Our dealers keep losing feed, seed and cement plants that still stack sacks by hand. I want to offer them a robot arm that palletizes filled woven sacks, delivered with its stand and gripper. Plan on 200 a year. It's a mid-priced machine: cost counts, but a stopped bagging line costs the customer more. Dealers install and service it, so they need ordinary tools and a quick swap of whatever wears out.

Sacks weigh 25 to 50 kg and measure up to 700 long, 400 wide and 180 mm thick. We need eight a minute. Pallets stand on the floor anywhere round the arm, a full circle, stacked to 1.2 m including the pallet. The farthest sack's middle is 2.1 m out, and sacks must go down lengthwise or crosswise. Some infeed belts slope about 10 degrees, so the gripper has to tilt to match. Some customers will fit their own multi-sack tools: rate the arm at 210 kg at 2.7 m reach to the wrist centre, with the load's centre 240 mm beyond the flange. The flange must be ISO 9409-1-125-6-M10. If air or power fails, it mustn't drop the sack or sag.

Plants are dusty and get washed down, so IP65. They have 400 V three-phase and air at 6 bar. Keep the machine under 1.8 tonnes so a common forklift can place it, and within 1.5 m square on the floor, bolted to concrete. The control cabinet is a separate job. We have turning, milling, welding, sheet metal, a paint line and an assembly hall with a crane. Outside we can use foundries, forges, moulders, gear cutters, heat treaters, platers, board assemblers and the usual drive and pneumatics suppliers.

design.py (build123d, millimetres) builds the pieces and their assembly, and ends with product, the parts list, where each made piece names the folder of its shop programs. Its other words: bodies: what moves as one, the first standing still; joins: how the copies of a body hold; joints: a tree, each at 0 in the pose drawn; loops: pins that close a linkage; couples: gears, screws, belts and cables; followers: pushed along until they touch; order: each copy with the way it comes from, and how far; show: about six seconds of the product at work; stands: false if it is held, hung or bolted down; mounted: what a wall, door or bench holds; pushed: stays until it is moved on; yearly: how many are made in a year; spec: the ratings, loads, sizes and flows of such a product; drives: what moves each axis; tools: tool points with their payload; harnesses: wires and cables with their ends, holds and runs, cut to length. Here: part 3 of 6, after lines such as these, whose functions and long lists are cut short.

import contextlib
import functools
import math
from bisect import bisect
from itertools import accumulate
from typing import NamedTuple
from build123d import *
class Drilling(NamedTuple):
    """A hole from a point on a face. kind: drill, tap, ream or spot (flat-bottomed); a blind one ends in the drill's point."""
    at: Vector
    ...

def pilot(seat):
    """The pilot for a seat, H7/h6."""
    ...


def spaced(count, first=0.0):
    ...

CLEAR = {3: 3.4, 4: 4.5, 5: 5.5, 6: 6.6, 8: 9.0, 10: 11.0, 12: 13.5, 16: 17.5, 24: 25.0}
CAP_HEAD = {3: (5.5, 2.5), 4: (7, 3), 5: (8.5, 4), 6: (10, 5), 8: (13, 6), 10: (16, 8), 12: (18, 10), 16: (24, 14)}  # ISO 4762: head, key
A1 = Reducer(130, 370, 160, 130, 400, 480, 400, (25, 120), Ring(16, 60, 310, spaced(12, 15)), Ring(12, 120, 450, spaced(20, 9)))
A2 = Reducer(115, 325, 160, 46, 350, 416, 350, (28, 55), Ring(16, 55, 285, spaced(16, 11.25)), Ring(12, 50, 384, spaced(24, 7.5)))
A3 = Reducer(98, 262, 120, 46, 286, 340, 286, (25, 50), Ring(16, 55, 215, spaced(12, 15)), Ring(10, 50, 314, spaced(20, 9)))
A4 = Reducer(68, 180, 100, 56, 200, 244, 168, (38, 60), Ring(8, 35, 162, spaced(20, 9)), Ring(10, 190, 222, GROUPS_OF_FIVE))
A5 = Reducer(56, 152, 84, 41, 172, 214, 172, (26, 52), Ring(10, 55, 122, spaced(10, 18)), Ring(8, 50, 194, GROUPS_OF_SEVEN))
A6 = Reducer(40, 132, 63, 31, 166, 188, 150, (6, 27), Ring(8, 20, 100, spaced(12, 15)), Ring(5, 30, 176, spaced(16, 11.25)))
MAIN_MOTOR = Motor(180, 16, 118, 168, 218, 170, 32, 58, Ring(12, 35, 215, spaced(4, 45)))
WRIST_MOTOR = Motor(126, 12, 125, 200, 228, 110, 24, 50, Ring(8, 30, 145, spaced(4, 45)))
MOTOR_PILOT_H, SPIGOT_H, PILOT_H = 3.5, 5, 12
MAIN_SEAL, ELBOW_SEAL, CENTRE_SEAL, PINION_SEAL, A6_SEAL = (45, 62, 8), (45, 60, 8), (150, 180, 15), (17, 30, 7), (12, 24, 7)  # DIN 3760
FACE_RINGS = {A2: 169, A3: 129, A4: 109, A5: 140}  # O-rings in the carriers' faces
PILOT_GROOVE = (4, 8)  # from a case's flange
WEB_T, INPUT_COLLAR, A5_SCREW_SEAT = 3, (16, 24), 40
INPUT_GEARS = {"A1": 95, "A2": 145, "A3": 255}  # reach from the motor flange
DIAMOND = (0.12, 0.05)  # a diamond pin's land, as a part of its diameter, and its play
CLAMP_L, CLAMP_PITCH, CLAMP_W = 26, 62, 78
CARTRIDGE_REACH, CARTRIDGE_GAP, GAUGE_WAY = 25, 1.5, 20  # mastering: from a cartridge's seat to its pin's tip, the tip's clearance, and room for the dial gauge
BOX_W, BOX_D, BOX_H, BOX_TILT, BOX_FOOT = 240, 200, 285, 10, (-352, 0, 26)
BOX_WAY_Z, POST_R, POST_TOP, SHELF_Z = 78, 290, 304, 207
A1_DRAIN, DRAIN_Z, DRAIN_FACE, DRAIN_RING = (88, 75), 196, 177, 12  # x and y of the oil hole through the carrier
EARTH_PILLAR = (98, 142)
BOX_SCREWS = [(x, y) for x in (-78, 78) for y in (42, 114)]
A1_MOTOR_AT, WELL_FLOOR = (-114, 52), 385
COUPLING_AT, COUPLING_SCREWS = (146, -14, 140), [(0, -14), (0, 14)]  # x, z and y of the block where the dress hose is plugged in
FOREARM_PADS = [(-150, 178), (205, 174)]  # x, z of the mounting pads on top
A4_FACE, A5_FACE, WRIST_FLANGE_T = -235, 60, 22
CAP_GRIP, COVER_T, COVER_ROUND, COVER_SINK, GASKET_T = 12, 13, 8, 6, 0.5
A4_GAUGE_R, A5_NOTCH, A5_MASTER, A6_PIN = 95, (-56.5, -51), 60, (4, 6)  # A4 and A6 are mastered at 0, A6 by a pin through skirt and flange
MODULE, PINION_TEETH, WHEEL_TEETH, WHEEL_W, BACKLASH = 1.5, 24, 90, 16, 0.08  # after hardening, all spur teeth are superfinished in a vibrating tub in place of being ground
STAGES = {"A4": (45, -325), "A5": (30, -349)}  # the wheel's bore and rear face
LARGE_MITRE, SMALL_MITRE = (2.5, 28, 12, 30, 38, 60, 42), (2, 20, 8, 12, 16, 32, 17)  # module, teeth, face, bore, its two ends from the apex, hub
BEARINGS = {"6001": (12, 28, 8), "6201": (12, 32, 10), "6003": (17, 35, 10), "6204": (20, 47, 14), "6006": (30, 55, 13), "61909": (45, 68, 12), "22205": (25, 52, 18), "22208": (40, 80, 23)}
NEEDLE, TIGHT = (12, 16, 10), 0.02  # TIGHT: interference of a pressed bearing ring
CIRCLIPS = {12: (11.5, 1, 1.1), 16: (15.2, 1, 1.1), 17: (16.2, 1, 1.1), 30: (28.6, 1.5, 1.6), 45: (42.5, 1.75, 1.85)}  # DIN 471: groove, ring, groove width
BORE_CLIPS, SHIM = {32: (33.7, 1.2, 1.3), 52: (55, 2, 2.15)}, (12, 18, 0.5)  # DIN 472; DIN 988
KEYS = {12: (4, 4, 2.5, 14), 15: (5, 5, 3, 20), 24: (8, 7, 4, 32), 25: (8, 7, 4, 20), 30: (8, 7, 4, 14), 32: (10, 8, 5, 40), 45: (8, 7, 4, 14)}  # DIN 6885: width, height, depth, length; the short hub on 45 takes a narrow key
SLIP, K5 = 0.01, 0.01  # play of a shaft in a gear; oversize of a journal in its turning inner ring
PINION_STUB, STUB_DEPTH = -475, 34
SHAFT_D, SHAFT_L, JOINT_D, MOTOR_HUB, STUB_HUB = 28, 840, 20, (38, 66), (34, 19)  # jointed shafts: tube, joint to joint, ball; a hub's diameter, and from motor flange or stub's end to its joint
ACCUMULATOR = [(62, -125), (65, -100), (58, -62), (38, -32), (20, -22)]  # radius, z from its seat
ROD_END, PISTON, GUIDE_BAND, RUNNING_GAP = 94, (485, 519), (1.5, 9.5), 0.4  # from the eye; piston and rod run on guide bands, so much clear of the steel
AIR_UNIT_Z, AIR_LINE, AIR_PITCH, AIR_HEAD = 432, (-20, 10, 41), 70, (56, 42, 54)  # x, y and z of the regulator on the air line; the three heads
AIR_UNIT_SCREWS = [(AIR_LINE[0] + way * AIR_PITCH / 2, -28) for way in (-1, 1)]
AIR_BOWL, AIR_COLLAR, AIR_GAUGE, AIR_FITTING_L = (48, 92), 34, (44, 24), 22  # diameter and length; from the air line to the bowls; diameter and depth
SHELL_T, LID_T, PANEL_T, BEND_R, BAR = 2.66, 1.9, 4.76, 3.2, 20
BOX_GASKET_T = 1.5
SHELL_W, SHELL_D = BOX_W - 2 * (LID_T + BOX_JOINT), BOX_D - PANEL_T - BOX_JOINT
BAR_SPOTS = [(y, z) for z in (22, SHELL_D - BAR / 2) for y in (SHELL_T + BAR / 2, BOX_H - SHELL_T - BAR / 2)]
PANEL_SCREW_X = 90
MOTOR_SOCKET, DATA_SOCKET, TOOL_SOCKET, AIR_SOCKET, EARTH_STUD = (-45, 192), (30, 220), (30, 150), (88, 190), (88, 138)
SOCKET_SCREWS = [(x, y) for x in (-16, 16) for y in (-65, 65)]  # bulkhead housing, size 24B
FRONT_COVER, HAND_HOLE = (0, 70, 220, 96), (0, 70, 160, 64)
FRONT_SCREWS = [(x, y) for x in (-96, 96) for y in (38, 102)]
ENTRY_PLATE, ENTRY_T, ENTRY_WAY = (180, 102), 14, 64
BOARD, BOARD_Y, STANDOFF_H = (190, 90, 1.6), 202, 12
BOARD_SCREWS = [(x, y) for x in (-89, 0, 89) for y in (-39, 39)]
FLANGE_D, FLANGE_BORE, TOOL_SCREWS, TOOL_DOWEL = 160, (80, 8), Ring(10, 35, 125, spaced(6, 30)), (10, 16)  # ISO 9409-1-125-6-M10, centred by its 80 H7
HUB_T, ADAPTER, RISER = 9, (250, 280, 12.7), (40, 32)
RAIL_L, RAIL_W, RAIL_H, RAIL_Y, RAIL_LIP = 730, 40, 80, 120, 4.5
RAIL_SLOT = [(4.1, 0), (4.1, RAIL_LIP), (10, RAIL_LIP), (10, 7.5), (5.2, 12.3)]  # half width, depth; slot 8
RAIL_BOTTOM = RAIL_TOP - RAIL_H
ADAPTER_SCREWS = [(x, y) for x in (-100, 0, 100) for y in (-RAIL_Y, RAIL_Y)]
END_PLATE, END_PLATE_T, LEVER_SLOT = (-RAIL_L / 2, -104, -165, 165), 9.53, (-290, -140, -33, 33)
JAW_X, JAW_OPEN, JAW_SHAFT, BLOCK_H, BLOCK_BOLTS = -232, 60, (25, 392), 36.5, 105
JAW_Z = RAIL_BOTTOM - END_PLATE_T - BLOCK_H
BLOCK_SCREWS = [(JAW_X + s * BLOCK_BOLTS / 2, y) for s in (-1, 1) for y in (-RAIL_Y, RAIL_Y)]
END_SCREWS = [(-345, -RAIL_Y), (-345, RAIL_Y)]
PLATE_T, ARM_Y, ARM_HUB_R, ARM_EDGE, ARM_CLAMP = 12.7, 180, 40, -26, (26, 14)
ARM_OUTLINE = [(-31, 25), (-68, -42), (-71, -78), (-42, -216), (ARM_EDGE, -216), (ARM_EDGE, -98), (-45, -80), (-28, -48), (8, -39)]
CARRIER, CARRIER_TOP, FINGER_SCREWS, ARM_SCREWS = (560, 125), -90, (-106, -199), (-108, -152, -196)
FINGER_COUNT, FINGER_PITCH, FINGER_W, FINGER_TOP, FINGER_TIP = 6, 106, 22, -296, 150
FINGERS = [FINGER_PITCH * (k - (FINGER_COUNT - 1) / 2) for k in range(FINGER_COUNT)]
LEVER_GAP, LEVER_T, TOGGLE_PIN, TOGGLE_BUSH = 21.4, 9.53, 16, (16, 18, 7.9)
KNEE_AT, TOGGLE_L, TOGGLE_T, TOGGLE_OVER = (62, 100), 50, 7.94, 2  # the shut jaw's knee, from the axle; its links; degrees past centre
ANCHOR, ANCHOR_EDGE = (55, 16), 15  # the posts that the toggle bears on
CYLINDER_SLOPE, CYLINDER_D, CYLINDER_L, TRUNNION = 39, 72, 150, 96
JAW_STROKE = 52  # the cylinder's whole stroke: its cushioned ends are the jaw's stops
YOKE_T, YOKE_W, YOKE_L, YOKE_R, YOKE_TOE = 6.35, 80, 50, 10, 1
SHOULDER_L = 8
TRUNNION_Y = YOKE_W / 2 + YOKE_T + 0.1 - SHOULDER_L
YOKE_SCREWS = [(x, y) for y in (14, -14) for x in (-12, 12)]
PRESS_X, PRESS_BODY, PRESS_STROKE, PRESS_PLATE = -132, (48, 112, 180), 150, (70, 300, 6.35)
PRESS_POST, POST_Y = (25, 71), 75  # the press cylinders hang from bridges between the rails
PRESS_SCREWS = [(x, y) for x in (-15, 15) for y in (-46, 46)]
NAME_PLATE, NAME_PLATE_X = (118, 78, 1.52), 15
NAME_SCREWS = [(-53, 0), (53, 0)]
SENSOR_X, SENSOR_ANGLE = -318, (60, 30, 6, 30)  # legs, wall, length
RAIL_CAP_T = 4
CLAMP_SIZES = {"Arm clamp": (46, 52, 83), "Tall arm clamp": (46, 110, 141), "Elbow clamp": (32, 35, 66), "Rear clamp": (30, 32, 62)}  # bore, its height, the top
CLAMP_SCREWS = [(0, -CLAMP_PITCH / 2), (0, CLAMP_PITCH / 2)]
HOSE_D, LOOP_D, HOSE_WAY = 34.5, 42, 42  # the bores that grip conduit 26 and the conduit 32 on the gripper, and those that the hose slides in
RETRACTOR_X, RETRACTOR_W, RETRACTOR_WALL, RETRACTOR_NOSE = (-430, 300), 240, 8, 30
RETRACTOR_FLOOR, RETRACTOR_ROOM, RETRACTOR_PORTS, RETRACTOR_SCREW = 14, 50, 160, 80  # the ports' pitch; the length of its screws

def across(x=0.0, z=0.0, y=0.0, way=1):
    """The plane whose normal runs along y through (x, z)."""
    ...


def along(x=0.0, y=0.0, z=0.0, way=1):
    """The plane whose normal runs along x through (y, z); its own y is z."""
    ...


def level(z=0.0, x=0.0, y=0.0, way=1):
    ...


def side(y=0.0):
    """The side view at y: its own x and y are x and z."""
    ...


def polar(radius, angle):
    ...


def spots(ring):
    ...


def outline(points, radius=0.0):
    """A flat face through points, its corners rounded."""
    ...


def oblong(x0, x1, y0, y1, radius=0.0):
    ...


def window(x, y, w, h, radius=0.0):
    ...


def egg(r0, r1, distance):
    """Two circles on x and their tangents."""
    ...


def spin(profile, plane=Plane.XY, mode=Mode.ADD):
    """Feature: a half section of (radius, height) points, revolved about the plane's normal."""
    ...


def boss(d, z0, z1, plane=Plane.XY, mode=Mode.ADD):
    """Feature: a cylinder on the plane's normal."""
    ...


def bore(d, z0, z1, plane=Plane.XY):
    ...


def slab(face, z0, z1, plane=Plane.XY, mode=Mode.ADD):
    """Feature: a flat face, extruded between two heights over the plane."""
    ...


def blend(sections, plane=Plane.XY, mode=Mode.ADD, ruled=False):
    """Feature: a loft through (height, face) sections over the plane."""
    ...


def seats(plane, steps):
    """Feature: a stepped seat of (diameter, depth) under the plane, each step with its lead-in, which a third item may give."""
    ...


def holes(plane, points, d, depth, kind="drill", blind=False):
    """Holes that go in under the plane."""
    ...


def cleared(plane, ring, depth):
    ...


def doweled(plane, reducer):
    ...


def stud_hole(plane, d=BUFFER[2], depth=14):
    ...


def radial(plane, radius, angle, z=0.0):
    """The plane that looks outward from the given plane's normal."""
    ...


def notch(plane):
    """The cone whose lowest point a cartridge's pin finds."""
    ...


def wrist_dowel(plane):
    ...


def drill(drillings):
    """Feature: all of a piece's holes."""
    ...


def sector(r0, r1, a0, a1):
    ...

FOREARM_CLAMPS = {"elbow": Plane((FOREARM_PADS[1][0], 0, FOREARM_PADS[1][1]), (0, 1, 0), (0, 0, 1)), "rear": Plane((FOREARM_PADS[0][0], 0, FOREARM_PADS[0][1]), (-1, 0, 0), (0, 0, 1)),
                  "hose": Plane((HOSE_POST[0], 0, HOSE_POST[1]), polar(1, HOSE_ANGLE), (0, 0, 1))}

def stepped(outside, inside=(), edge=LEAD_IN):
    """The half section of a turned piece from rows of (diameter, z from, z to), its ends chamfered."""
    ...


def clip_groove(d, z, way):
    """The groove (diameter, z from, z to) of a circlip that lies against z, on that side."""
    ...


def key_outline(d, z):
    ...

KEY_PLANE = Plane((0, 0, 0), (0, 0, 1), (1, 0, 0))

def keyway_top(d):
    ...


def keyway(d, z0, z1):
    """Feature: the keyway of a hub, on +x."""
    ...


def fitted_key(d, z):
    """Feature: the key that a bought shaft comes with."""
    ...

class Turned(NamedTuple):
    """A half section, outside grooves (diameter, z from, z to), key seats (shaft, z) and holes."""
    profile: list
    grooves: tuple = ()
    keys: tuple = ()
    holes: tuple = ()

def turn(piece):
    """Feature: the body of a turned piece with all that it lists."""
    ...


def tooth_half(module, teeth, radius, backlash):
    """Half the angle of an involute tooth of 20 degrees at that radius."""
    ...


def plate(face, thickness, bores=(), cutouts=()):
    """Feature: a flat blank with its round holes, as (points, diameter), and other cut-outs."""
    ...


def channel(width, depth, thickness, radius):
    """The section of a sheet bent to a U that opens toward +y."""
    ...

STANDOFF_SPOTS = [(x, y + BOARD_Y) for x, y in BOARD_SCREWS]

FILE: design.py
SHELL_BORES = [([*BOX_SCREWS, EARTH_PILLAR], CLEAR[8]), (STANDOFF_SPOTS, 4.2), ([(0, BOX_WAY_Z)], ENTRY_WAY)]


def make_box_shell():
    with BuildPart() as shell:
        slab(channel(BOX_H, SHELL_D, SHELL_T, BEND_R).face(), -SHELL_W / 2, SHELL_W / 2, along(0, BOX_H / 2))
        drill([hole for points, d in SHELL_BORES for hole in holes(level(SHELL_T), points, d, SHELL_T)])
    return shell.part


BAR_HOLES = (stud_hole(along(SHELL_W / 2), 6) + stud_hole(along(-SHELL_W / 2, way=-1), 6) + holes(level(BAR / 2), [(-PANEL_SCREW_X, 0), (PANEL_SCREW_X, 0)], 6, 12, "tap", True))


def make_box_bar():
    with BuildPart() as bar:
        Box(SHELL_W, BAR, BAR)
        drill(BAR_HOLES)
    return bar.part


def make_box_lid():
    with BuildPart() as lid:
        plate(oblong(0, BOX_H, 0, BOX_D, 5), LID_T, [(BAR_SPOTS, 7)])
    return lid.part


def make_lid_gasket():
    with BuildPart() as gasket:
        plate(oblong(0, BOX_H, 0, BOX_D, 5), BOX_GASKET_T, [(BAR_SPOTS, 7)], [oblong(24, BOX_H - 24, 14, BOX_D - 16, 5)])
    return gasket.part


def make_panel_gasket():
    with BuildPart() as gasket:
        plate(window(0, 0, SHELL_W, BAR + 2 * SHELL_T), BOX_GASKET_T, [([(-PANEL_SCREW_X, 0), (PANEL_SCREW_X, 0)], 7)])
    return gasket.part


PANEL_SCREWS = [(x, y) for x in (-PANEL_SCREW_X, PANEL_SCREW_X) for y, _ in BAR_SPOTS[2:]]
PANEL_HOLES = holes(level(PANEL_T, *MOTOR_SOCKET), SOCKET_SCREWS, 4, PANEL_T, "tap") + holes(level(PANEL_T), [DATA_SOCKET, TOOL_SOCKET, AIR_SOCKET], 18, PANEL_T, "tap") + holes(level(PANEL_T), [EARTH_STUD, *FRONT_SCREWS], 6, PANEL_T, "tap")


def make_socket_panel():
    with BuildPart() as panel:
        plate(window(0, BOX_H / 2, SHELL_W, BOX_H), PANEL_T, [(PANEL_SCREWS, 7)], [window(*MOTOR_SOCKET, 36, 112, 3), window(*HAND_HOLE, 10)])
        drill(PANEL_HOLES)
    return panel.part


def make_front_cover():
    with BuildPart() as cover:
        plate(window(*FRONT_COVER, 5), LID_T, [(FRONT_SCREWS, 7)])
    return cover.part


def make_front_gasket():
    with BuildPart() as gasket:
        plate(window(*FRONT_COVER, 5), BOX_GASKET_T, [(FRONT_SCREWS, 7)], [window(*HAND_HOLE, 10)])
    return gasket.part


def make_entry_gasket():
    with BuildPart() as gasket:
        plate(window(0, BOX_WAY_Z, *ENTRY_PLATE, 10), GASKET_T, [(BOX_SCREWS, CLEAR[8]), ([(0, BOX_WAY_Z)], ENTRY_WAY)])
    return gasket.part


def resolver_nets(k):
    return [f"EXC{k}_P", f"EXC{k}_N", f"SIN{k}_P", f"SIN{k}_N", f"COS{k}_N", f"COS{k}_P", f"TEMP{k}", "GND"]


def make_resolver_board():
    with BuildPart() as board:
        plate(window(0, 0, *BOARD[:2]), BOARD[2], [(BOARD_SCREWS, 3.2)])
    return board.part


# ---------------------------------------------------------------- gripper
def make_adapter_plate():
    with BuildPart() as adapter:
        plate(window(0, 0, *ADAPTER[:2], 3), ADAPTER[2], [(spots(TOOL_SCREWS), CLEAR[10]), (ADAPTER_SCREWS, CLEAR[8]), ([(0, 0)], 40)])
    return adapter.part


RISER_HOLES = holes(level(RISER[1] / 2), [(x, 0) for x, _ in ADAPTER_SCREWS[::2]], CLEAR[8], RISER[1])


def make_riser():
    with BuildPart() as riser:
        Box(ADAPTER[0], *RISER)
        drill(RISER_HOLES)
    return riser.part


def rail_section():
    """Outline and voids of the 40 x 80 profile with six slots."""
    slot = [(-w, d) for w, d in RAIL_SLOT] + RAIL_SLOT[::-1]
    points = []
    for (c, s), half, depth, middles in zip(((1, 0), (0, 1), (-1, 0), (0, -1)), (RAIL_W / 2, RAIL_H / 2) * 2, (RAIL_H / 2, RAIL_W / 2) * 2, ((0,), (-RAIL_W / 2, RAIL_W / 2)) * 2):
        face = [(2 - half, 0), *((m + w, d) for m in middles for w, d in slot), (half - 2, 0)]
        points += [(u * c - (d - depth) * s, u * s + (d - depth) * c) for u, d in face]
    cores = [[(x, y + middle) for x, y in (polar(3.5, a) for a in spaced(12))] for middle in (-RAIL_W / 2, RAIL_W / 2)]
    return points, [[(16, -6), (16, 6), (8, 7), (3, 12), (-3, 12), (-8, 7), (-16, 6), (-16, -6), (-8, -7), (-3, -12), (3, -12), (8, -7)], *cores]


RAIL_HOLES = holes(across(NAME_PLATE_X, 0, -RAIL_W / 2, -1), NAME_SCREWS, 4, 4, "tap")


def make_rail():
    points, voids = rail_section()
    with BuildPart() as rail:
        slab(outline(points), -RAIL_L / 2, RAIL_L / 2, along())
        for void in voids:
            slab(outline(void), -RAIL_L / 2, RAIL_L / 2, along(), Mode.SUBTRACT)
        drill(RAIL_HOLES)
    return rail.part


AXLE = Vector(JAW_X, JAW_Z)
KNEE = AXLE + Vector(polar(*KNEE_AT))
LEVER_TIP, ANCHOR_EYE = (KNEE + Vector(polar(TOGGLE_L, way * (90 - TOGGLE_OVER) - CYLINDER_SLOPE)) for way in (-1, 1))

YOKE_X, YOKE_Z, _ = KNEE + Vector(polar(TRUNNION, 180 - CYLINDER_SLOPE))
ANCHOR_FEET = (0, ANCHOR[0] - 2 * ANCHOR_EDGE)
ANCHOR_SCREWS = [(ANCHOR_EYE.X + x, way * (LEVER_SLOT[3] + ANCHOR[1] / 2)) for x in ANCHOR_FEET for way in (-1, 1)]
POST_SPOTS = [(0, -POST_Y), (0, POST_Y)]
END_PLATE_HOLES = holes(level(END_PLATE_T, YOKE_X), YOKE_SCREWS, 8, END_PLATE_T, "tap") + holes(level(END_PLATE_T, PRESS_X), POST_SPOTS, 8, END_PLATE_T, "tap")
END_PLATE_HOLES += holes(level(END_PLATE_T), ANCHOR_SCREWS, CLEAR[8], END_PLATE_T)


def make_end_plate():
    with BuildPart() as end:
        plate(oblong(*END_PLATE, 4), END_PLATE_T, [(BLOCK_SCREWS + END_SCREWS, CLEAR[8])], [oblong(*LEVER_SLOT, 6), window(PRESS_X + 8, 0, PRESS_BODY[0] + 20, PRESS_BODY[1] + 4, 5)])
        drill(END_PLATE_HOLES)
    return end.part


POST_HOLE = holes(level(PRESS_POST[1]), [(0, 0)], CLEAR[8], PRESS_POST[1])


def make_press_post():
    with BuildPart() as post:
        slab(window(0, 0, PRESS_POST[0], PRESS_POST[0]), 0, PRESS_POST[1])
        drill(POST_HOLE)
    return post.part


def make_press_bridge():
    with BuildPart() as bridge:
        plate(window(0, 0, PRESS_BODY[0], 2 * POST_Y + PRESS_POST[0] + 5, 3), END_PLATE_T, [(POST_SPOTS, CLEAR[8]), (PRESS_SCREWS, 7)])
    return bridge.part


YOKE_PIVOT = YOKE_Z - RAIL_BOTTOM
YOKE_HOLES = holes(across(0, YOKE_PIVOT, YOKE_W / 2 + YOKE_T), [(0, 0)], 12, YOKE_T, "ream")


def make_cylinder_bracket():
    """One half of the yoke that a jaw cylinder swings in."""
    with BuildPart() as bracket:
        slab((channel(YOKE_W + 2 * YOKE_T, YOKE_PIVOT, YOKE_T, YOKE_R) & oblong(YOKE_TOE, YOKE_W, 0, YOKE_PIVOT)).face(), -YOKE_L / 2, YOKE_L / 2, along())
        boss(YOKE_L, YOKE_W / 2, YOKE_W / 2 + YOKE_T, across(0, YOKE_PIVOT))
        drill(YOKE_HOLES + holes(level(YOKE_T), YOKE_SCREWS[:2], CLEAR[8], YOKE_T))
    return bracket.part


ANCHOR_H = ANCHOR_EYE.Y - RAIL_BOTTOM
ANCHOR_HOLES = holes(across(0, ANCHOR_H, ANCHOR[1] / 2), [(0, 0)], TOGGLE_PIN, ANCHOR[1], "ream") + holes(level(way=-1), [(x, 0) for x in ANCHOR_FEET], 8, 18, "tap", True)
ANCHOR_TOP = round(ANCHOR_H + ANCHOR_EDGE)


def make_toggle_post():
    with BuildPart() as post:
        slab(window(ANCHOR[0] / 2 - ANCHOR_EDGE, 0, *ANCHOR), 0, ANCHOR_TOP)
        drill(ANCHOR_HOLES)
    return post.part


TOGGLE_HOLES = holes(level(TOGGLE_T), [(0, 0), (TOGGLE_L, 0)], TOGGLE_BUSH[1], TOGGLE_T, "ream")


def make_toggle_link():
    with BuildPart() as link:
        plate(egg(15, 15, TOGGLE_L), TOGGLE_T)
        drill(TOGGLE_HOLES)
    return link.part


LEVER_R = (LEVER_TIP - AXLE).length
LEVER_HOLES = holes(level(LEVER_T), [(LEVER_R, 0)], TOGGLE_PIN, LEVER_T, "ream") + holes(level(LEVER_T), [(0, 0)], JAW_SHAFT[0], LEVER_T, "ream")


def make_jaw_lever():
    with BuildPart() as lever:
        plate(egg(22, 15, LEVER_R), LEVER_T)
        drill(LEVER_HOLES)
    return lever.part


ARM_SLIT = 2
ARM_CLAMP_PLANE = Plane((*ARM_CLAMP, PLATE_T / 2), (1, 0, 0), (0, 1, 0))
ARM_HOLES = (holes(level(PLATE_T), [(0, 0)], JAW_SHAFT[0], PLATE_T, "ream") + holes(ARM_CLAMP_PLANE, [(0, 0)], CLEAR[6], ARM_CLAMP[1] - ARM_SLIT / 2)
             + stud_hole(ARM_CLAMP_PLANE.offset(-ARM_CLAMP[1] - ARM_SLIT / 2), 6) + holes(along(ARM_EDGE, 0, PLATE_T / 2), [(w, 0) for w in ARM_SCREWS], 6, 14, "tap", True))


def arm_outline():
    with BuildSketch(mode=Mode.PRIVATE) as arm:
        Polygon(*ARM_OUTLINE, align=None)
        fillet([v for v in arm.vertices() if -90 < v.Y < -40], 22)
        Circle(ARM_HUB_R)
        add(oblong(ARM_CLAMP[0] - 7, 60, ARM_CLAMP[1], 60), mode=Mode.SUBTRACT)
        add(oblong(8, 60, -ARM_SLIT / 2, ARM_SLIT / 2), mode=Mode.SUBTRACT)
    return arm.face()


def arm_keyway():
    return oblong(-keyway_top(25), 0, -KEYS[25][0] / 2, KEYS[25][0] / 2)


def make_jaw_arm():
    with BuildPart() as arm:
        plate(arm_outline(), PLATE_T, cutouts=[arm_keyway()])
        drill(ARM_HOLES)
    return arm.part


FINGER_SPOTS = [(y, w) for y in FINGERS for w in FINGER_SCREWS]
ARM_SPOTS = [(way * (ARM_Y + PLATE_T / 2), w) for way in (-1, 1) for w in ARM_SCREWS]
CARRIER_HOLES = holes(level(PLATE_T), FINGER_SPOTS + ARM_SPOTS, CLEAR[6], PLATE_T)


def make_finger_carrier():
    with BuildPart() as carrier:
        plate(window(0, CARRIER_TOP - CARRIER[1] / 2, *CARRIER, 3), PLATE_T)
        drill(CARRIER_HOLES)
    return carrier.part


FINGER_BACK = ARM_EDGE + PLATE_T
FINGER_HOLES = holes(along(FINGER_BACK, 0, PLATE_T / 2, -1), [(-w, 0) for w in FINGER_SCREWS], 6, FINGER_W, "tap")


def finger_outline():
    front = FINGER_BACK + FINGER_W
    with BuildSketch(mode=Mode.PRIVATE) as finger:
        Polygon((FINGER_BACK, CARRIER_TOP), (FINGER_BACK, FINGER_TOP - FINGER_W), (FINGER_TIP, FINGER_TOP - 6), (FINGER_TIP, FINGER_TOP), (front, FINGER_TOP), (front, CARRIER_TOP), align=None)
        fillet(finger.vertices().sort_by_distance((front, FINGER_TOP, 0))[0], 30)
        fillet(finger.vertices().sort_by(Axis.Y)[0], 48)
        fillet(finger.vertices().group_by(Axis.X)[-1], 2.5)
    return finger.face()


def make_finger():
    with BuildPart() as finger:
        plate(finger_outline(), PLATE_T)
        drill(FINGER_HOLES)
    return finger.part


def make_press_plate():
    with BuildPart() as press:
        plate(window(0, 0, *PRESS_PLATE[:2], 10), PRESS_PLATE[2], [(PRESS_SCREWS, CLEAR[6])])
    return press.part


def make_name_plate():
    with BuildPart() as name:
        plate(window(0, 0, *NAME_PLATE[:2], 3), NAME_PLATE[2], [(NAME_SCREWS, CLEAR[4])])
    return name.part


SENSOR_SPOT = ARM_Y + PLATE_T / 2 - RAIL_Y - RAIL_W / 2
SENSOR_HOLES = holes(level(SENSOR_ANGLE[2]), [(0, SENSOR_SPOT)], 18, SENSOR_ANGLE[2], "tap") + holes(side(), [(0, 18)], CLEAR[8], SENSOR_ANGLE[2])


def make_sensor_bracket():
    long, short, wall, length = SENSOR_ANGLE
    with BuildPart() as bracket:
        slab(outline([(0, 0), (long, 0), (long, wall), (wall, wall), (wall, short), (0, short)]), -length / 2, length / 2, along())
        drill(SENSOR_HOLES)
    return bracket.part


# ---------------------------------------------------------------- bought: motors and reducers
def motor_outline(motor):
    with BuildSketch(mode=Mode.PRIVATE) as section:
        Rectangle(motor.square, motor.square)
        with GridLocations(motor.square, motor.square, 2, 2):
            RectangleRounded(0.34 * motor.square, 0.34 * motor.square, 0.08 * motor.square, mode=Mode.SUBTRACT)
        chamfer([v for v in section.vertices() if max(abs(v.X), abs(v.Y)) > motor.square / 2 - 0.1], 5)
    return section.face()


def motor_sockets(motor):
    """The mouths of the power and of the resolver socket."""
    y = -motor.square / 2 - 22
    if motor is MAIN_MOTOR:
        return along(14, y - 4, motor.brake - 26, -1), along(10, y, motor.brake + 14, -1)
    return level(motor.brake, -24, y), level(motor.cap + 8, 24, y)


def angled_socket(mouth, d, root):
    boss(d, -34, 0, mouth)
    knee = mouth.from_local_coords((0, 0, -22))
    boss(min(d - 3, 30), knee.Y, -root, across(knee.X, knee.Z))


def make_stator(motor):
    with BuildPart() as stator:
        slab(window(0, 0, motor.square, motor.square, 12), 0, motor.flange)
        slab(motor_outline(motor), motor.flange, motor.stator)
        boss(pilot(motor.pilot), -MOTOR_PILOT_H, 0)
        bore(motor.shaft + 8.1, -MOTOR_PILOT_H, 24)
        bore(motor.square / 2 + 1.5, 23.9, motor.stator)
        drill(cleared(level(motor.flange), motor.screws, motor.flange))
    return stator.part


def rotor_holes(motor):
    return stud_hole(level(-motor.shaft_length, way=-1), 10, 22)


def make_rotor(motor):
    with BuildPart() as rotor:
        spin(stepped([(motor.shaft - SLIP, -motor.shaft_length, -MOTOR_PILOT_H - 1), (motor.shaft + 8, -MOTOR_PILOT_H - 1, 24), (motor.square / 2, 24, motor.stator - 8),
                      (motor.shaft, motor.stator - 8, motor.stator + 2), (0.6 * motor.square, motor.stator + 2, motor.stator + 9.9), (20, motor.stator + 9.9, motor.brake + 20)]))
        fitted_key(motor.shaft, -motor.shaft_length / 2 - 3)
        drill(rotor_holes(motor))
    return rotor.part


def make_brake(motor):
    with BuildPart() as brake:
        slab(motor_outline(motor), motor.stator, motor.brake)
        chamfer(brake.edges().filter_by(Plane.XY), 1.5)
        bore(0.6 * motor.square + 3, motor.stator, motor.stator + 10)
        bore(20.1, motor.stator, motor.brake)
        angled_socket(motor_sockets(motor)[0], 40 if motor is MAIN_MOTOR else 26, motor.square / 2 - 2)
    return brake.part


def make_resolver(motor):
    half, cut = 0.39 * motor.square, 0.14 * motor.square
    with BuildPart() as resolver:
        with BuildSketch(level(motor.brake)) as cap:
            Rectangle(2 * half, 2 * half)
            chamfer(cap.vertices(), cut)
        extrude(amount=motor.cap - motor.brake)
        chamfer(resolver.edges().group_by(Axis.Z)[-1], 5)
        boss(40, motor.cap, motor.cap + 12)
        bore(21, motor.brake, motor.brake + 22)
        angled_socket(motor_sockets(motor)[1], 21, half - 2)
    return resolver.part


def carrier_profile(reducer, play=0.0):
    face, inner, z = reducer.carrier / 2 + play, min(reducer.carrier, reducer.pilot - 20) / 2 + play, reducer.flange[0]
    rear = reducer.length - (WEB_T - play) * (reducer in (A2, A5))
    return [(0, 0), (face, 0), (face, z + 2 - play), (face + 4, z + 2 - play), (face + 4, z + 14 + play), (inner, z + 14 + play), (inner, rear), (0, rear)]


def carrier_holes(reducer):
    face, ring = level(way=-1), reducer.carrier_screws
    if reducer is A5:
        return cleared(face, ring, reducer.length)
    return holes(face, spots(ring), ring.m, 2 * ring.m, "tap", True) + doweled(face, reducer) * (reducer in (A1, A2, A3))


A5_SCREW_WELLS = holes(level(A5.length), spots(A5.carrier_screws), 18, A5.length - A5_SCREW_SEAT)


def ring_groove(d, plane=Plane.XY):
    """Feature: the groove of a 3 mm O-ring in a flat face; the ring is stretched over its inner wall."""
    inner, outer = d / 2 + 0.15, d / 2 + 4
    spin([(inner, 0), (outer, 0), (outer, 2.4), (inner, 2.4)], plane, Mode.SUBTRACT)


def make_carrier(reducer):
    with BuildPart() as carrier:
        spin(carrier_profile(reducer))
        spin(stepped([(pilot(reducer.spigot), -SPIGOT_H, 2)]))
        if reducer is A1:  # the ground neck that the centre seal runs on, the oil hole, and the track of the input gear round the centre gear
            top, radius = reducer.flange[1] + PILOT_H + CENTRE_SEAL[2], CENTRE_SEAL[0] / 2
            spin([(0, reducer.length), (radius, reducer.length), (radius, top - 5), (radius - 2, top), (0, top)])
            bore(10, 0, 71, level(0, *A1_DRAIN))
            ring_groove(DRAIN_RING, level(0, *A1_DRAIN))
            centre_gear = math.hypot(*A1_MOTOR_AT) - MAIN_SEAL[0] / 2 - 1
            spin([(centre_gear, 70), (reducer.outer, 70), (reducer.outer, reducer.length), (centre_gear, reducer.length)], mode=Mode.SUBTRACT)
        bore(reducer.bore, -SPIGOT_H, 2 * reducer.length)
        if reducer in (A4, A5, A6):  # the race of the input shaft's bearing
            bore(reducer.bore + 6, INPUT_COLLAR[0] - 0.04, INPUT_COLLAR[1] + 0.04)
        if reducer is A5:
            bore(LARGE_MITRE[6] + 12, -SPIGOT_H, 1)
            drill(A5_SCREW_WELLS)
        if reducer in FACE_RINGS:
            ring_groove(FACE_RINGS[reducer])
        drill(carrier_holes(reducer))
    return carrier.part


def make_case(reducer):
    z0, z1 = reducer.flange
    rows = [(pilot(reducer.nose), -11 if reducer is A6 else 4, z0), (reducer.outer, z0, z1), (pilot(reducer.pilot), z1, min(z1 + PILOT_H, reducer.length))]
    with BuildPart() as case:
        spin(stepped(rows + [(reducer.pilot - 14, z1 + PILOT_H, reducer.length)] * (reducer.length > z1 + PILOT_H + 2)))
        spin(carrier_profile(reducer, 0.04), mode=Mode.SUBTRACT)
        if reducer in SEALED:
            near, far = (z1 + z for z in PILOT_GROOVE)
            spin([(reducer.pilot / 2 - 2.4, near), (reducer.outer, near), (reducer.outer, far), (reducer.pilot / 2 - 2.4, far)], mode=Mode.SUBTRACT)
        bore(MAIN_SEAL[0] - 2 if reducer is A2 else reducer.bore + 1, 0, reducer.length)
        if reducer is A5:
            drill([well._replace(d=23) for well in A5_SCREW_WELLS])
        if reducer is A6:  # a skirt round the tool flange
            bore(FLANGE_D + 1, -11, 1)
            bore(A6_PIN[0], -5, 1, radial(level(), reducer.nose / 2, 90, -A6_PIN[1]))
        if reducer is A4:
            drill(wrist_dowel(level(z1)) + notch(level(4, A4_GAUGE_R, way=-1)))
        if reducer is A1:  # notches between the screws, and the stop dog
            with BuildSketch(level(z0)):
                with PolarLocations(reducer.outer / 2, len(reducer.case_screws.angles)):
                    RectangleRounded(30, 36, 7)
            extrude(amount=48, mode=Mode.SUBTRACT)
            spin([(0, 215), (19, 215), (21, 266), (16, 276), (0, 280)], along(z=z0 + 21))
        drill(cleared(level(z1), reducer.case_screws, z1 - z0))
    return case.part


SEALED = (A1, A2, A3, A6)  # by an O-ring on the pilot; the flanges of A4 and A5 take liquid sealant
GEAR_SCREW_Z = -MAIN_MOTOR.shaft_length - 12


def make_input_gear(axis):
    reach = INPUT_GEARS[axis]
    with BuildPart() as gear:
        spin(stepped([(MAIN_SEAL[0] - 3, -reach, 25 - reach), (MAIN_SEAL[0], 25 - reach, -MOTOR_PILOT_H - 1)],
                     [(18, -reach, GEAR_SCREW_Z), (CLEAR[10], GEAR_SCREW_Z, -MAIN_MOTOR.shaft_length - 1), (MAIN_MOTOR.shaft, -MAIN_MOTOR.shaft_length - 1, -MOTOR_PILOT_H - 1)]))
        keyway(MAIN_MOTOR.shaft, -MAIN_MOTOR.shaft_length, 0)
    return gear.part


def input_journal(reducer, face, start, end):
    """The stretch of an input shaft that runs in its carrier, as rows of (diameter, z from, z to)."""
    d, (z0, z1) = reducer.bore - 0.08, (face + z for z in INPUT_COLLAR)
    return [(d, start, z0), (d + 6, z0, z1), (d, z1, end)]


def make_a4_input():
    rear = -STAGES["A4"][1]
    rows = [*input_journal(A4, -A4_FACE, 10 - A4_FACE, rear - WHEEL_W), (45 - SLIP, rear - WHEEL_W, rear + 4)]
    with BuildPart() as shaft:
        turn(Turned(stepped(rows, [(33, 10 - A4_FACE, rear + 4)]), [clip_groove(45, rear, 1)]))
        fitted_key(45, rear - WHEEL_W / 2)
    return shaft.part


def make_mitre_input(reducer, mitre, face):
    """face: from the mitre gear's apex to the reducer's near end."""
    d, front, back = mitre[3:6]
    with BuildPart() as shaft:
        turn(Turned(stepped([(d - SLIP, front - 3.5, back), *input_journal(reducer, face, back, face + reducer.length - 1)]), [clip_groove(d, front, -1)]))
        fitted_key(d, (front + back) / 2)
    return shaft.part


def make_mitre_gear(mitre):
    """z runs from the apex of the pitch cone to the hub."""
    module, teeth, face, d, front, back, hub = mitre
    pitch, half = module * teeth / 2, math.sqrt(0.5)
    toe = 1 - face * half / pitch
    heel = lambda height: (pitch + height * half, pitch - height * half)
    (tip_r, tip_z), (root_r, root_z) = heel(module), heel(-1.7 * module)
    virtual = teeth / half
    wall = [polar(r, 180 / virtual - tooth_half(module, virtual, r, 2 * BACKLASH)) for r in (pitch / half + h * module for h in (-1.25, -0.6, 0, 0.6, 1.15))]
    gap = [Vector(heel(u - pitch / half)[0], s * v, heel(u - pitch / half)[1]) for s in (1, -1) for u, v in wall[::s]]
    with BuildPart() as gear:
        spin([(d / 2, front), (root_r * toe - 1, front), (root_r * toe - 1, root_z * toe), (root_r * toe, root_z * toe), (tip_r * toe, tip_z * toe), (tip_r, tip_z), (root_r, root_z),
              (hub / 2 + 4, back - 8), (hub / 2 + 4, back - 1), (hub / 2, back - 1), (hub / 2, back), (d / 2, back)])
        cutter = Solid.make_loft([Wire.make_polygon([p * f for p in gap]) for f in (toe - 0.02, 1.05)], True)
        add([Rot(0, 0, angle) * cutter for angle in spaced(teeth, 180 / teeth)], mode=Mode.SUBTRACT)
        keyway(d, 0, back)
    return gear.part


def make_shaft_hub(d):
    """A jointed shaft's hub for a motor shaft or stub of that size; z runs from the middle of its joint toward the bore."""
    outer, floor, face = (MOTOR_HUB[0], MOTOR_HUB[1] - WRIST_MOTOR.shaft_length - 1, MOTOR_HUB[1] - MOTOR_PILOT_H - 1) if d == WRIST_MOTOR.shaft else (STUB_HUB[0], STUB_HUB[1] - 1, STUB_HUB[1] + STUB_DEPTH)
    with BuildPart() as hub:
        spin(stepped([(outer, -5, face)]))
        Sphere(JOINT_D / 2 + SLIP, mode=Mode.SUBTRACT)
        for angle in spaced(3, 60):
            bore(7 + 2 * SLIP, -5, 6, level(0, *polar(JOINT_D / 2, angle)))
        seats(level(face), [(d, face - floor)])
        keyway(d, floor, face)
    return hub.part


def make_shaft_tube():
    half = [(6, 0), (6, 18), (SHAFT_D / 2, 30)]
    with BuildPart() as tube:
        spin([(0, 0), *half, *((r, SHAFT_L - z) for r, z in half[::-1]), (0, SHAFT_L)])
        with Locations((0, 0, 0), (0, 0, SHAFT_L)):
            Sphere(JOINT_D / 2)
            with PolarLocations(JOINT_D / 2, 3, 60):
                Sphere(3.5, rotation=(0, 90, 0))
    return tube.part


# ---------------------------------------------------------------- bought: standard parts
def hexagon(across_flats):
    return outline([polar(across_flats / math.sqrt(3), a) for a in spaced(6)])


def make_cap_screw(m, length):
    head, key = CAP_HEAD[m]
    with BuildPart() as screw:
        spin(stepped([(m, -length, 0), (head, 0, m)]))
        slab(hexagon(key), 0.45 * m, m, mode=Mode.SUBTRACT)
    return screw.part


def make_button_screw(m, length):
    with BuildPart() as screw:
        spin([(0, -length), (m / 2 - 0.5, -length), (m / 2, 0.5 - length), (m / 2, 0), (0.875 * m, 0), (0.875 * m, 0.1 * m), (0.7 * m, 0.34 * m), (0.38 * m, 0.55 * m), (0, 0.55 * m)])
        slab(hexagon({4: 2.5, 6: 4, 8: 5}[m]), 0.2 * m, m, mode=Mode.SUBTRACT)
    return screw.part


def make_base_bolt():
    with BuildPart() as bolt:
        spin(stepped([(24, -55, 1)]))
        slab(hexagon(36), 0, 15)
    return bolt.part


def make_nut_m6():
    with BuildPart() as nut:
        slab(hexagon(10), 0, 5.2)
        bore(6, 0, 5.2)
    return nut.part


def make_shoulder_screw():
    with BuildPart() as screw:
        spin(stepped([(10, -SHOULDER_L - 11, -SHOULDER_L), (11.96, -SHOULDER_L, 0), (18, 0, 9)]))
        slab(hexagon(6), 4, 9, mode=Mode.SUBTRACT)
    return screw.part


def make_screw_plug(m=14):
    with BuildPart() as plug:
        spin(stepped([(m, -11, 0), (m + 5, 0, 3)]))
        slab(hexagon(m / 2 - 1), -4, 3, mode=Mode.SUBTRACT)
    return plug.part


def make_bush(inner, outer, length):
    """A washer, needle bearing or standoff."""
    with BuildPart() as bush:
        boss(outer, 0, length)
        bore(inner, 0, length)
    return bush.part


def make_dowel(d, length):
    with BuildPart() as dowel:
        spin(stepped([(d, 0, length)]))
    return dowel.part


def make_key(d):
    with BuildPart() as key:
        slab(key_outline(d, 0), d / 2 - KEYS[d][2], keyway_top(d) - 0.3, KEY_PLANE)
    return key.part


def make_circlip(d):
    groove, thickness, _ = CIRCLIPS[d]
    with BuildPart() as clip:
        slab(sector(groove / 2, groove / 2 + 1 + d / 12, 12, 348), 0, thickness)
    return clip.part


def make_bore_clip(d):
    groove, thickness, _ = BORE_CLIPS[d]
    with BuildPart() as clip:
        slab(sector(groove / 2 - 2 - d / 24, groove / 2, 15, 345), 0, thickness)
    return clip.part


def make_diamond_pin(d, length, shank):
    """Its shank is pressed in; its head bears only on two lands at +y and -y, and lets its hole lie 0.2 off either way along x."""
    land, play = DIAMOND
    with BuildPart() as pin:
        spin(stepped([(d + 2 * TIGHT, 0, shank - 1), (d - play, shank - 1, length)]))
        for way in (1, -1):
            slab(outline([(way * x * d, y * d) for x, y in ((land / 2, 0.5), (0.4, 0), (land / 2, -0.5), (0.6, -0.5), (0.6, 0.5))]), shank, length, mode=Mode.SUBTRACT)
    return pin.part


def make_cartridge():
    with BuildPart() as cartridge:
        spin([(0, -CARTRIDGE_REACH), (1.5, 2 - CARTRIDGE_REACH), (1.5, -19), (3.5, -19), (3.5, -11), (5, -11), (5, 0), (6, 0), (6, 12), (5, 13), (0, 13)])
        slab(hexagon(13), 0, 5)
    return cartridge.part


def make_test_coupling():
    with BuildPart() as coupling:
        spin(stepped([(14, -11, 0), (12, 0, 14), (18, 14, 32)]))
        slab(hexagon(19), 0, 8)
    return coupling.part


PILLAR_H = 20
PILLAR_HOLE = stud_hole(level(PILLAR_H), 8, 14)


def make_earth_pillar():
    with BuildPart() as pillar:
        boss(8, -14, 0)
        slab(hexagon(17), 0, PILLAR_H)
        drill(PILLAR_HOLE)
    return pillar.part


def make_lip_ring(inner, outer, width):
    """A U-ring or wiper between two diameters; its lips look toward +z and are drawn 0.4 into both."""
    r0, r1 = inner / 2, outer / 2
    with BuildPart() as ring:
        spin([(r0 + 0.1, 0), (r1 - 0.1, 0), (r1 + 0.4, width), (r1 - 1.2, width), ((r0 + r1) / 2, width / 2), (r0 + 1.2, width), (r0 - 0.4, width)])
    return ring.part


def make_guide_band(d):
    with BuildPart() as band:
        slab(sector(d / 2, d / 2 + GUIDE_BAND[0] - 0.02, 3, 357), 0, GUIDE_BAND[1])
    return band.part


def make_rail_cap():
    with BuildPart() as cap:
        slab(window(0, 0, RAIL_W, RAIL_H, 3), 0, RAIL_CAP_T)
        for y in (-RAIL_W / 2, RAIL_W / 2):
            boss(6.8, -10, 0, level(0, 0, y))
    return cap.part


def make_bearing_ring(name, inner):
    """The inner ring, or the outer ring with the rolling elements and seals."""
    d, outer, width = BEARINGS[name]
    land, play = d / 2 + 0.15 * (outer - d), 0.02 * (not inner)
    race = [(land + play, 0.4), (land + play, 0.3 * width + play), (land - 0.8 + play, width / 2), (land + play, 0.7 * width - play), (land + play, width - 0.4)]
    rim = outer / 2 - 0.13 * (outer - d)
    with BuildPart() as ring:
        if inner:
            spin([(d / 2, 0), (land, 0), *race[1:-1], (land, width), (d / 2, width)])
        else:
            spin([(outer / 2, 0), (rim, 0), (rim, 0.4), *race, (rim, width - 0.4), (rim, width), (outer / 2, width)])
    return ring.part


def make_o_ring(d, cord=3):
    with BuildPart() as ring:
        Torus((d + cord) / 2, cord / 2)
    return ring.part


def make_shaft_seal(d, outer, width):
    with BuildPart() as seal:
        spin([(d / 2 + 2, 0), (outer / 2 + 0.05, 0), (outer / 2 + 0.05, width), (outer / 2 - 2, width), (outer / 2 - 2, 2), (d / 2 + 3.5, 2), (d / 2 + 3, width - 1), (d / 2, width - 1), (d / 2, width - 2.5)])
    return seal.part


def make_slot_nut(m):
    with BuildPart() as nut:
        half = [(3.9, 1.2), (3.9, 0), (6.75, 0), (6.75, -4), (4.3, -6.4)]
        slab(outline(half + [(-y, z) for y, z in half[::-1]]), -11, 11, along())
        bore(m, -7, 2)
    return nut.part


def make_buffer(d, height, stud):
    with BuildPart() as buffer:
        spin([(0, -1.5 * stud), (stud / 2, -1.5 * stud), (stud / 2, 0), (d / 2, 0), (d / 2, height - 3), (d / 2 - 3, height), (0, height)])
    return buffer.part


def make_rod_end(d, width, head, reach, thread):
    """The ball's bore runs along y, the shank toward -z."""
    with BuildPart() as end:
        boss(head, -0.35 * width, 0.35 * width, across())
        boss(d + 6, -width / 2, width / 2, across())
        spin([(0, -reach), (thread / 2 + 4, -reach), (thread / 2 + 3, -head / 2 - 12), (0.3 * width, -head / 2 + 3), (0, -head / 2 + 3)])
        bore(d, -width, width, across())
        bore(thread, -reach, 1.6 * thread - reach)
    return end.part


def make_accumulator():
    with BuildPart() as accumulator:
        with BuildSketch(Plane.XZ):
            with BuildLine():
                Spline((14, -200), (44, -172), *ACCUMULATOR)
                Polyline(ACCUMULATOR[-1], (20, 0), (11, 0), (11, 12), (5, 12), (5, -20), (0, -20), (0, -212), (14, -212), (14, -200))
            make_face()
        revolve(axis=Axis.Z)
        slab(hexagon(41), -16, -2)
    return accumulator.part


def make_gauge():
    with BuildPart() as gauge:
        boss(14, -12, 20)
        slab(hexagon(19), 0, 10)
        boss(54, -14, 14, across(0, 42))
    return gauge.part


def make_pillow_block():
    with BuildPart() as block:
        slab(window(0, 0, 140, 38, 11), 0, 15)
        slab(outline([(-39, 5), (39, 5), (34.5, BLOCK_H), (-34.5, BLOCK_H)]), -13.5, 13.5, side())
        boss(69, -13.5, 13.5, across(0, BLOCK_H))
        bore(33.8, -14, 14, across(0, BLOCK_H))
        bore(38.1, -4.05, 4.05, across(0, BLOCK_H))
        drill(holes(level(15), [(-BLOCK_BOLTS / 2, 0), (BLOCK_BOLTS / 2, 0)], 11, 15))
    return block.part


def make_block_ring():
    with BuildPart() as ring:
        spin(stepped([(33.7, -17, -4), (38, -4, 4), (33.7, 4, 17)], [(JAW_SHAFT[0], -17, 17)]), across(0, BLOCK_H))
    return ring.part


# ---------------------------------------------------------------- bought: pneumatics, sockets, clamps
CYLINDER_NOSE, CYLINDER_FRONT, JAW_PISTON_T = 17, -30, 18
PISTON_HOME = (CYLINDER_FRONT - JAW_STROKE - JAW_PISTON_T, CYLINDER_FRONT - JAW_STROKE)
REED_Z, REED_L = sum(PISTON_HOME) / 2, 30  # the reed switch lies over the piston at home, and says that the jaw is locked
CYLINDER_PORTS = [level(z + 8, -CYLINDER_D / 2 - 14, y) for y, z in ((-14, CYLINDER_NOSE - CYLINDER_L + 14), (14, -22))]
CYLINDER_HOLES = [hole for way in (1, -1) for hole in holes(across(y=way * TRUNNION_Y, way=way), [(0, 0)], 10, 13, "tap")]


def make_jaw_cylinder():
    """z runs from the trunnion along the rod."""
    rear = CYLINDER_NOSE - CYLINDER_L
    with BuildPart() as cylinder:
        spin(stepped([(CYLINDER_D + 3, rear, rear + 26), (CYLINDER_D - 3, rear + 26, -32), (CYLINDER_D + 3, -32, CYLINDER_NOSE)], edge=2))
        boss(CYLINDER_D, REED_Z - 5, REED_Z + 5)
        boss(22, -TRUNNION_Y, TRUNNION_Y, across())
        for port in CYLINDER_PORTS:
            boss(14, -14, 0, port)
            boss(11, -CYLINDER_D / 2 - 30, -30, along(0, port.origin.Y, port.origin.Z - 8))
        slab(window(0, -CYLINDER_D / 2 - 2, 10, 12), REED_Z - REED_L / 2, REED_Z + REED_L / 2)
        bore(63, PISTON_HOME[0], CYLINDER_FRONT)
        bore(20, CYLINDER_FRONT, CYLINDER_NOSE)
        drill(CYLINDER_HOLES)
    return cylinder.part


def make_jaw_piston():
    with BuildPart() as piston:
        spin(stepped([(62.9, *PISTON_HOME), (19.94, PISTON_HOME[1], TRUNNION - 64), (16, TRUNNION - 64, TRUNNION - 42)]))
    return piston.part


PRESS_PORTS = [along(PRESS_BODY[0] / 2 + 10, 0, z) for z in (-18, 20 - PRESS_BODY[2])]
PRESS_HOLES = holes(level(), PRESS_SCREWS, 6, 14, "tap")
PRESS_FOOT = -PRESS_BODY[2] - 16
PRESS_FOOT_HOLES = holes(level(PRESS_FOOT, way=-1), PRESS_SCREWS, 6, 12, "tap")
PRESS_RODS = [(0, -34), (0, 0), (0, 34)]


def make_press_cylinder():
    with BuildPart() as cylinder:
        slab(window(0, 0, *PRESS_BODY[:2], 4), -PRESS_BODY[2], 0)
        for port in PRESS_PORTS:
            boss(14, -11, 0, port)
        bore(32, -16 - PRESS_STROKE, -6)
        drill(PRESS_HOLES + holes(level(-PRESS_BODY[2], way=-1), PRESS_RODS, 16, PRESS_BODY[2] - 5))
    return cylinder.part


def make_press_piston():
    with BuildPart() as piston:
        slab(window(0, 0, PRESS_BODY[0] - 4, PRESS_BODY[1] - 2, 4), PRESS_FOOT, PRESS_FOOT + 12)
        for spot in PRESS_RODS:
            boss(15.94, PRESS_FOOT + 12, -6, level(0, *spot))
        boss(31.9, -16, -6)
        drill(PRESS_FOOT_HOLES)
    return piston.part


UNIT_SCREWS = [(-50, 0), (50, 0)]
VALVE_PORTS = [across(x, z, -42, -1) for x in (-30, -10, 10, 30) for z in (16, 38)]
VALVE_INLET, VALVE_SOCKET = along(48, -20, 38), along(48, 20, 38)


def make_valve_block():
    with BuildPart() as block:
        slab(window(0, 0, 112, 40, 3), 0, 6)
        slab(window(0, 0, 80, 68, 3), 4, 50)
        for port in [*VALVE_PORTS, VALVE_INLET, VALVE_SOCKET]:
            boss(14, -9, 0, port)
        drill(holes(level(6), UNIT_SCREWS, CLEAR[5], 6))
    return block.part


JUNCTION_PORTS = [along(-44, 0, 26, -1), level(44, -20), *(across(x, 24, 26) for x in (-24, 0, 24))]


def make_junction_box():
    with BuildPart() as box:
        slab(window(0, 0, 112, 30, 3), 0, 6)
        slab(window(0, 0, 76, 40, 5), 4, 38)
        for port in JUNCTION_PORTS:
            boss(13, -7, 0, port)
        drill(holes(level(6), UNIT_SCREWS, CLEAR[5], 6))
    return box.part


def make_jaw_sensor():
    with BuildPart() as sensor:
        spin(stepped([(18, -16, 62), (12, 62, 72)]))
        slab(hexagon(24), 0, 4)
    return sensor.part


FILTER, REGULATOR, OILER = (across(AIR_LINE[0] + k * AIR_PITCH, AIR_LINE[2], AIR_LINE[1]) for k in (-1, 0, 1))  # their normals point up
AIR_UNIT_PORTS = [along(AIR_LINE[0] + way * (AIR_PITCH + AIR_HEAD[0] / 2), *AIR_LINE[1:], way) for way in (-1, 1)]
AIR_GAUGE_SEAT = level(AIR_LINE[2] + AIR_HEAD[2] / 2 + 5, *AIR_LINE[:2])
AIR_STUDS = {"Filter bowl": (42, 0, 8), "Oiler bowl": (42, 0, 8), "Air gauge": (10, 0, -8), "Sight dome": (14, 0, -8), "Air fitting": (14, 0, -8)}  # thread, z from and to
AIR_SEATS = [("Filter bowl", FILTER.offset(-AIR_COLLAR)), ("Oiler bowl", OILER.offset(-AIR_COLLAR)), ("Air gauge", AIR_GAUGE_SEAT), ("Sight dome", OILER.offset(AIR_HEAD[1] / 2)),
             *(("Air fitting", port) for port in AIR_UNIT_PORTS)]
AIR_UNIT_TAPS = [Drilling(seat.origin, seat.z_dir * math.copysign(1, AIR_STUDS[piece][2]), AIR_STUDS[piece][0], 11, "tap") for piece, seat in AIR_SEATS]


def make_air_unit():
    """The heads of filter, regulator and lubricator on two wall brackets; z stands off the wall and y is up."""
    width, height, depth = AIR_HEAD
    with BuildPart() as unit:
        for station in (FILTER, REGULATOR, OILER):
            blend([(z, window(0, 0, width - less, depth - less, 12 - less / 2)) for z, less in ((-height / 2, 0), (height / 2 - 6, 0), (height / 2, 10))], station, ruled=True)
        for x, y in AIR_UNIT_SCREWS:
            slab(oblong(x - 9, x + 9, y - 10, AIR_LINE[1] + 16, 4), 0, 4)
            slab(window(x, AIR_LINE[1], 6, 24), 4, AIR_LINE[2])
            slab(window(*AIR_LINE[1:], 34, 44, 8), -5, 5, along(x))
            boss(26, (width - AIR_PITCH) / 2, (AIR_PITCH - width) / 2, along(x, *AIR_LINE[1:]))
        for station in (FILTER, OILER):  # the bayonet collars of the bowls
            spin(stepped([(AIR_BOWL[0] + 5, -AIR_COLLAR, 2 - height / 2)], edge=1.5), station)
        spin([(0, -height / 2), (21, -height / 2), (21, -31), (17, -33), (15, -44), (18, -45), (17, -68), (14, -71), (0, -71)], REGULATOR)  # bonnet and knob
        for angle in spaced(12):
            bore(4, -71, -49, REGULATOR.shift_origin(REGULATOR.from_local_coords((*polar(18, angle), 0))))
        boss(20, -6, 0, AIR_GAUGE_SEAT)
        slab(Pos(-14, 12) * hexagon(9), height / 2, height / 2 + 5, OILER)  # the filler plug
        drill(AIR_UNIT_TAPS + holes(level(4), AIR_UNIT_SCREWS, CLEAR[6], 4))
    return unit.part

def make_air_bowl(drained):
    """A bowl in its slotted guard, hanging from z = 0."""
    radius, length = AIR_BOWL[0] / 2, AIR_BOWL[1]
    with BuildPart() as bowl:
        boss(2 * radius, -length, 0)
        fillet(bowl.edges().group_by(Axis.Z)[0], 12)
        for angle in spaced(4, 45):
            for z in (-28, -60):
                slab(window(0, 0, 26, 7, 3), 0, 4, radial(level(), radius - 2, angle, z), Mode.SUBTRACT)
        slab(window(0, 0, 24, 12, 2), 0, 5, radial(level(), radius - 2, -90, -14))  # the latch
        boss(*AIR_STUDS["Filter bowl"])
        if drained:
            spin(stepped([(8, -length - 16, -length - 8), (15, -length - 8, 1 - length)], edge=1))
    return bowl.part


def make_air_gauge():
    d, depth = AIR_GAUGE
    dial = depth - 3
    with BuildPart() as gauge:
        spin([(0, 0), (d / 2 - 4, 0), (d / 2 - 1, 3), (d / 2 - 1, depth - 7), (d / 2, depth - 7), (d / 2, depth - 1), (d / 2 - 1, depth), (d / 2 - 3, depth), (d / 2 - 3, dial), (0, dial)])
        for k in range(11):
            slab(Rot(0, 0, 225 - 27 * k) * oblong(13, 17, -0.4, 0.4), dial - 0.4, dial, mode=Mode.SUBTRACT)
        slab(Rot(0, 0, 225 - 27 * 6) * egg(2, 0.5, 12), dial, dial + 1)  # the hand, at 6 bar
        boss(*AIR_STUDS["Air gauge"])
    return gauge.part


def make_sight_dome():
    with BuildPart() as dome:
        spin([(0, 0), (9, 0), (9, 4), (7.5, 4), (7, 17), (4, 20), (4, 25), (0, 25)])
        boss(*AIR_STUDS["Sight dome"])
    return dome.part


def make_air_fitting():
    with BuildPart() as fitting:
        spin(stepped([(16, 0, AIR_FITTING_L - 4), (12, AIR_FITTING_L - 4, AIR_FITTING_L - 2), (16, AIR_FITTING_L - 2, AIR_FITTING_L)]))
        slab(hexagon(17), 2, 10)
        boss(*AIR_STUDS["Air fitting"])
    return fitting.part


def make_motor_socket():
    with BuildPart() as socket:
        slab(window(0, 0, 44, 140, 4), 0, 4)
        slab(window(0, 0, 43, 120, 4), 4, 28)
        slab(window(0, 0, 34, 110, 3), -14, 0)
        drill(holes(level(4), SOCKET_SCREWS, CLEAR[4], 4))
    return socket.part


def make_motor_plug():
    with BuildPart() as plug:
        slab(outline([(-60, 28), (60, 28), (60, 84), (44, 98), (-60, 98)], 4), -21.5, 21.5, along())
        boss(42, -88, -58, across(0, 68))
    return plug.part


def make_panel_socket():
    with BuildPart() as socket:
        spin(stepped([(18, -14, 2), (21, 2, 22)]))
        slab(hexagon(24), 0, 5)
    return socket.part


def make_cable_entry(d=41):
    with BuildPart() as entry:
        plate(window(0, BOX_WAY_Z, *ENTRY_PLATE, 10), ENTRY_T, [(BOX_SCREWS, CLEAR[8]), ([(0, BOX_WAY_Z)], d)])
    return entry.part


COUPLING_PORTS = {name: across(x, 16, -30, -1) for name, x in (("signals out", -8), ("air out", 16), ("signals in", 40), ("air in", 64))}


def make_coupling_block():
    with BuildPart() as block:
        slab(oblong(-20, 76, -22, 22, 4), 0, 30)
        for port in COUPLING_PORTS.values():
            boss(14, -9, 0, port)
        with Locations(level(30)), Locations(*COUPLING_SCREWS):
            CounterBoreHole(CLEAR[6] / 2, 5.5, 22)
    return block.part


CLAMP_FOOT = 10


def make_clamp(d, height, top):
    """A split block; the bundle runs along x at that height over the seat."""
    with BuildPart() as clamp:
        slab(oblong(-CLAMP_W / 2, CLAMP_W / 2, 0, top), -CLAMP_L / 2, CLAMP_L / 2, along())
        fillet(clamp.edges().filter_by(Axis.X).group_by(Axis.Z)[-1], 20)
        bore(d, -CLAMP_L, CLAMP_L, along(z=height))
        for way in (-1, 1):
            bore(CLEAR[6], 0, CLAMP_FOOT, level(0, 0, way * CLAMP_PITCH / 2))
            bore(11, CLAMP_FOOT, top, level(0, 0, way * CLAMP_PITCH / 2))
    return clamp.part


def trumpet(d, length, flare, plane, mode=Mode.ADD):
    """Feature: a cylinder that widens toward both its ends."""
    r, half = d / 2, length / 2
    neck = half - 3.5 * flare
    mouths = [Edge.make_tangent_arc((r, way * neck), (0, way), (r + flare, way * half)) for way in (1, -1)]
    ends = Wire.make_polygon([(r + flare, half), (0, half), (0, -half), (r + flare, -half)], close=False)
    section = Face(Wire([*mouths, *ends.edges(), Edge.make_line((r, -neck), (r, neck))]))
    return revolve(plane.location * Plane.XZ.location * section, Axis(plane.origin, plane.z_dir), mode=mode)


RETRACTOR_Z = FOREARM_PADS[0][1] + CLAMP_SIZES["Rear clamp"][2]
RETRACTOR_IN, RETRACTOR_OUT = (along(RETRACTOR_X[1] - RETRACTOR_NOSE / 2, way * RETRACTOR_PORTS / 2, RETRACTOR_FLOOR + RETRACTOR_ROOM / 2) for way in (1, -1))
RETRACTOR_SEATS = [Plane(FOREARM_CLAMPS[name].from_local_coords((x, y, RETRACTOR_SCREW - 10 - RETRACTOR_Z))) for name in ("elbow", "rear") for x, y in CLAMP_SCREWS]


def make_retractor():
    """The hose is fast in one port, lies in a U round a sprung slider, and is drawn out of the other."""
    def plan(inset, front):
        half, middle = RETRACTOR_W / 2 - inset, RETRACTOR_X[0] + RETRACTOR_W / 2
        return Face(Wire([Edge.make_three_point_arc((middle, half), (middle - half, 0), (middle, -half)),
                          *Wire.make_polygon([(middle, -half), (front, -half), (front, half), (middle, half)], close=False).edges()]))

    ceiling = RETRACTOR_FLOOR + RETRACTOR_ROOM
    with BuildPart() as room:
        slab(plan(RETRACTOR_WALL, RETRACTOR_X[1] - RETRACTOR_NOSE), RETRACTOR_FLOOR, ceiling)
        fillet(room.edges() - room.faces().sort_by(Axis.X)[-1].edges() - room.edges().filter_by(Axis.Z), RETRACTOR_ROOM / 2 - 1)
    with BuildPart() as unit:
        slab(plan(0, RETRACTOR_X[1]), 0, ceiling + RETRACTOR_WALL)
        fillet(unit.edges().filter_by(Plane.XY), 8)
        add(room.part, mode=Mode.SUBTRACT)
        bore(HOSE_D, -RETRACTOR_NOSE / 2, RETRACTOR_NOSE, RETRACTOR_IN)
        trumpet(HOSE_WAY, RETRACTOR_NOSE + 2, 4, RETRACTOR_OUT, Mode.SUBTRACT)
        for seat in RETRACTOR_SEATS:
            bore(CLEAR[6], -RETRACTOR_FLOOR, 0, seat)
            bore(11, 0, ceiling + RETRACTOR_WALL, seat)
    return unit.part


def make_hose_holder(turn, rings):
    """Split rings on a post, each set to its way and locked."""
    foot, knuckle = Plane((0, 0, 0), polar(1, turn), (0, 0, 1)), Vector(0, 0, 17)
    with BuildPart() as holder:
        slab(window(0, 0, CLAMP_L, CLAMP_W, 8), 0, CLAMP_FOOT, foot)
        spin(stepped([(22, 0, 26)], edge=2))
        for d, middle, way in rings:
            ring = Plane(middle, z_dir=way)
            inward = (knuckle - ring.origin) - ring.z_dir * (knuckle - ring.origin).dot(ring.z_dir)
            arm = ring.origin + inward.normalized() * (d / 2 + 2) - knuckle
            boss(12, 0, arm.length, Plane(knuckle, z_dir=arm))
            spin(stepped([(d + 12, -CLAMP_L / 2, CLAMP_L / 2)], edge=2), ring)
            bore(d, -CLAMP_L / 2, CLAMP_L / 2, ring)
        drill(holes(foot.offset(CLAMP_FOOT), CLAMP_SCREWS, CLEAR[6], CLAMP_FOOT))
    return holder.part


GUIDE_FOOT, GUIDE_FLARE = 4, 6
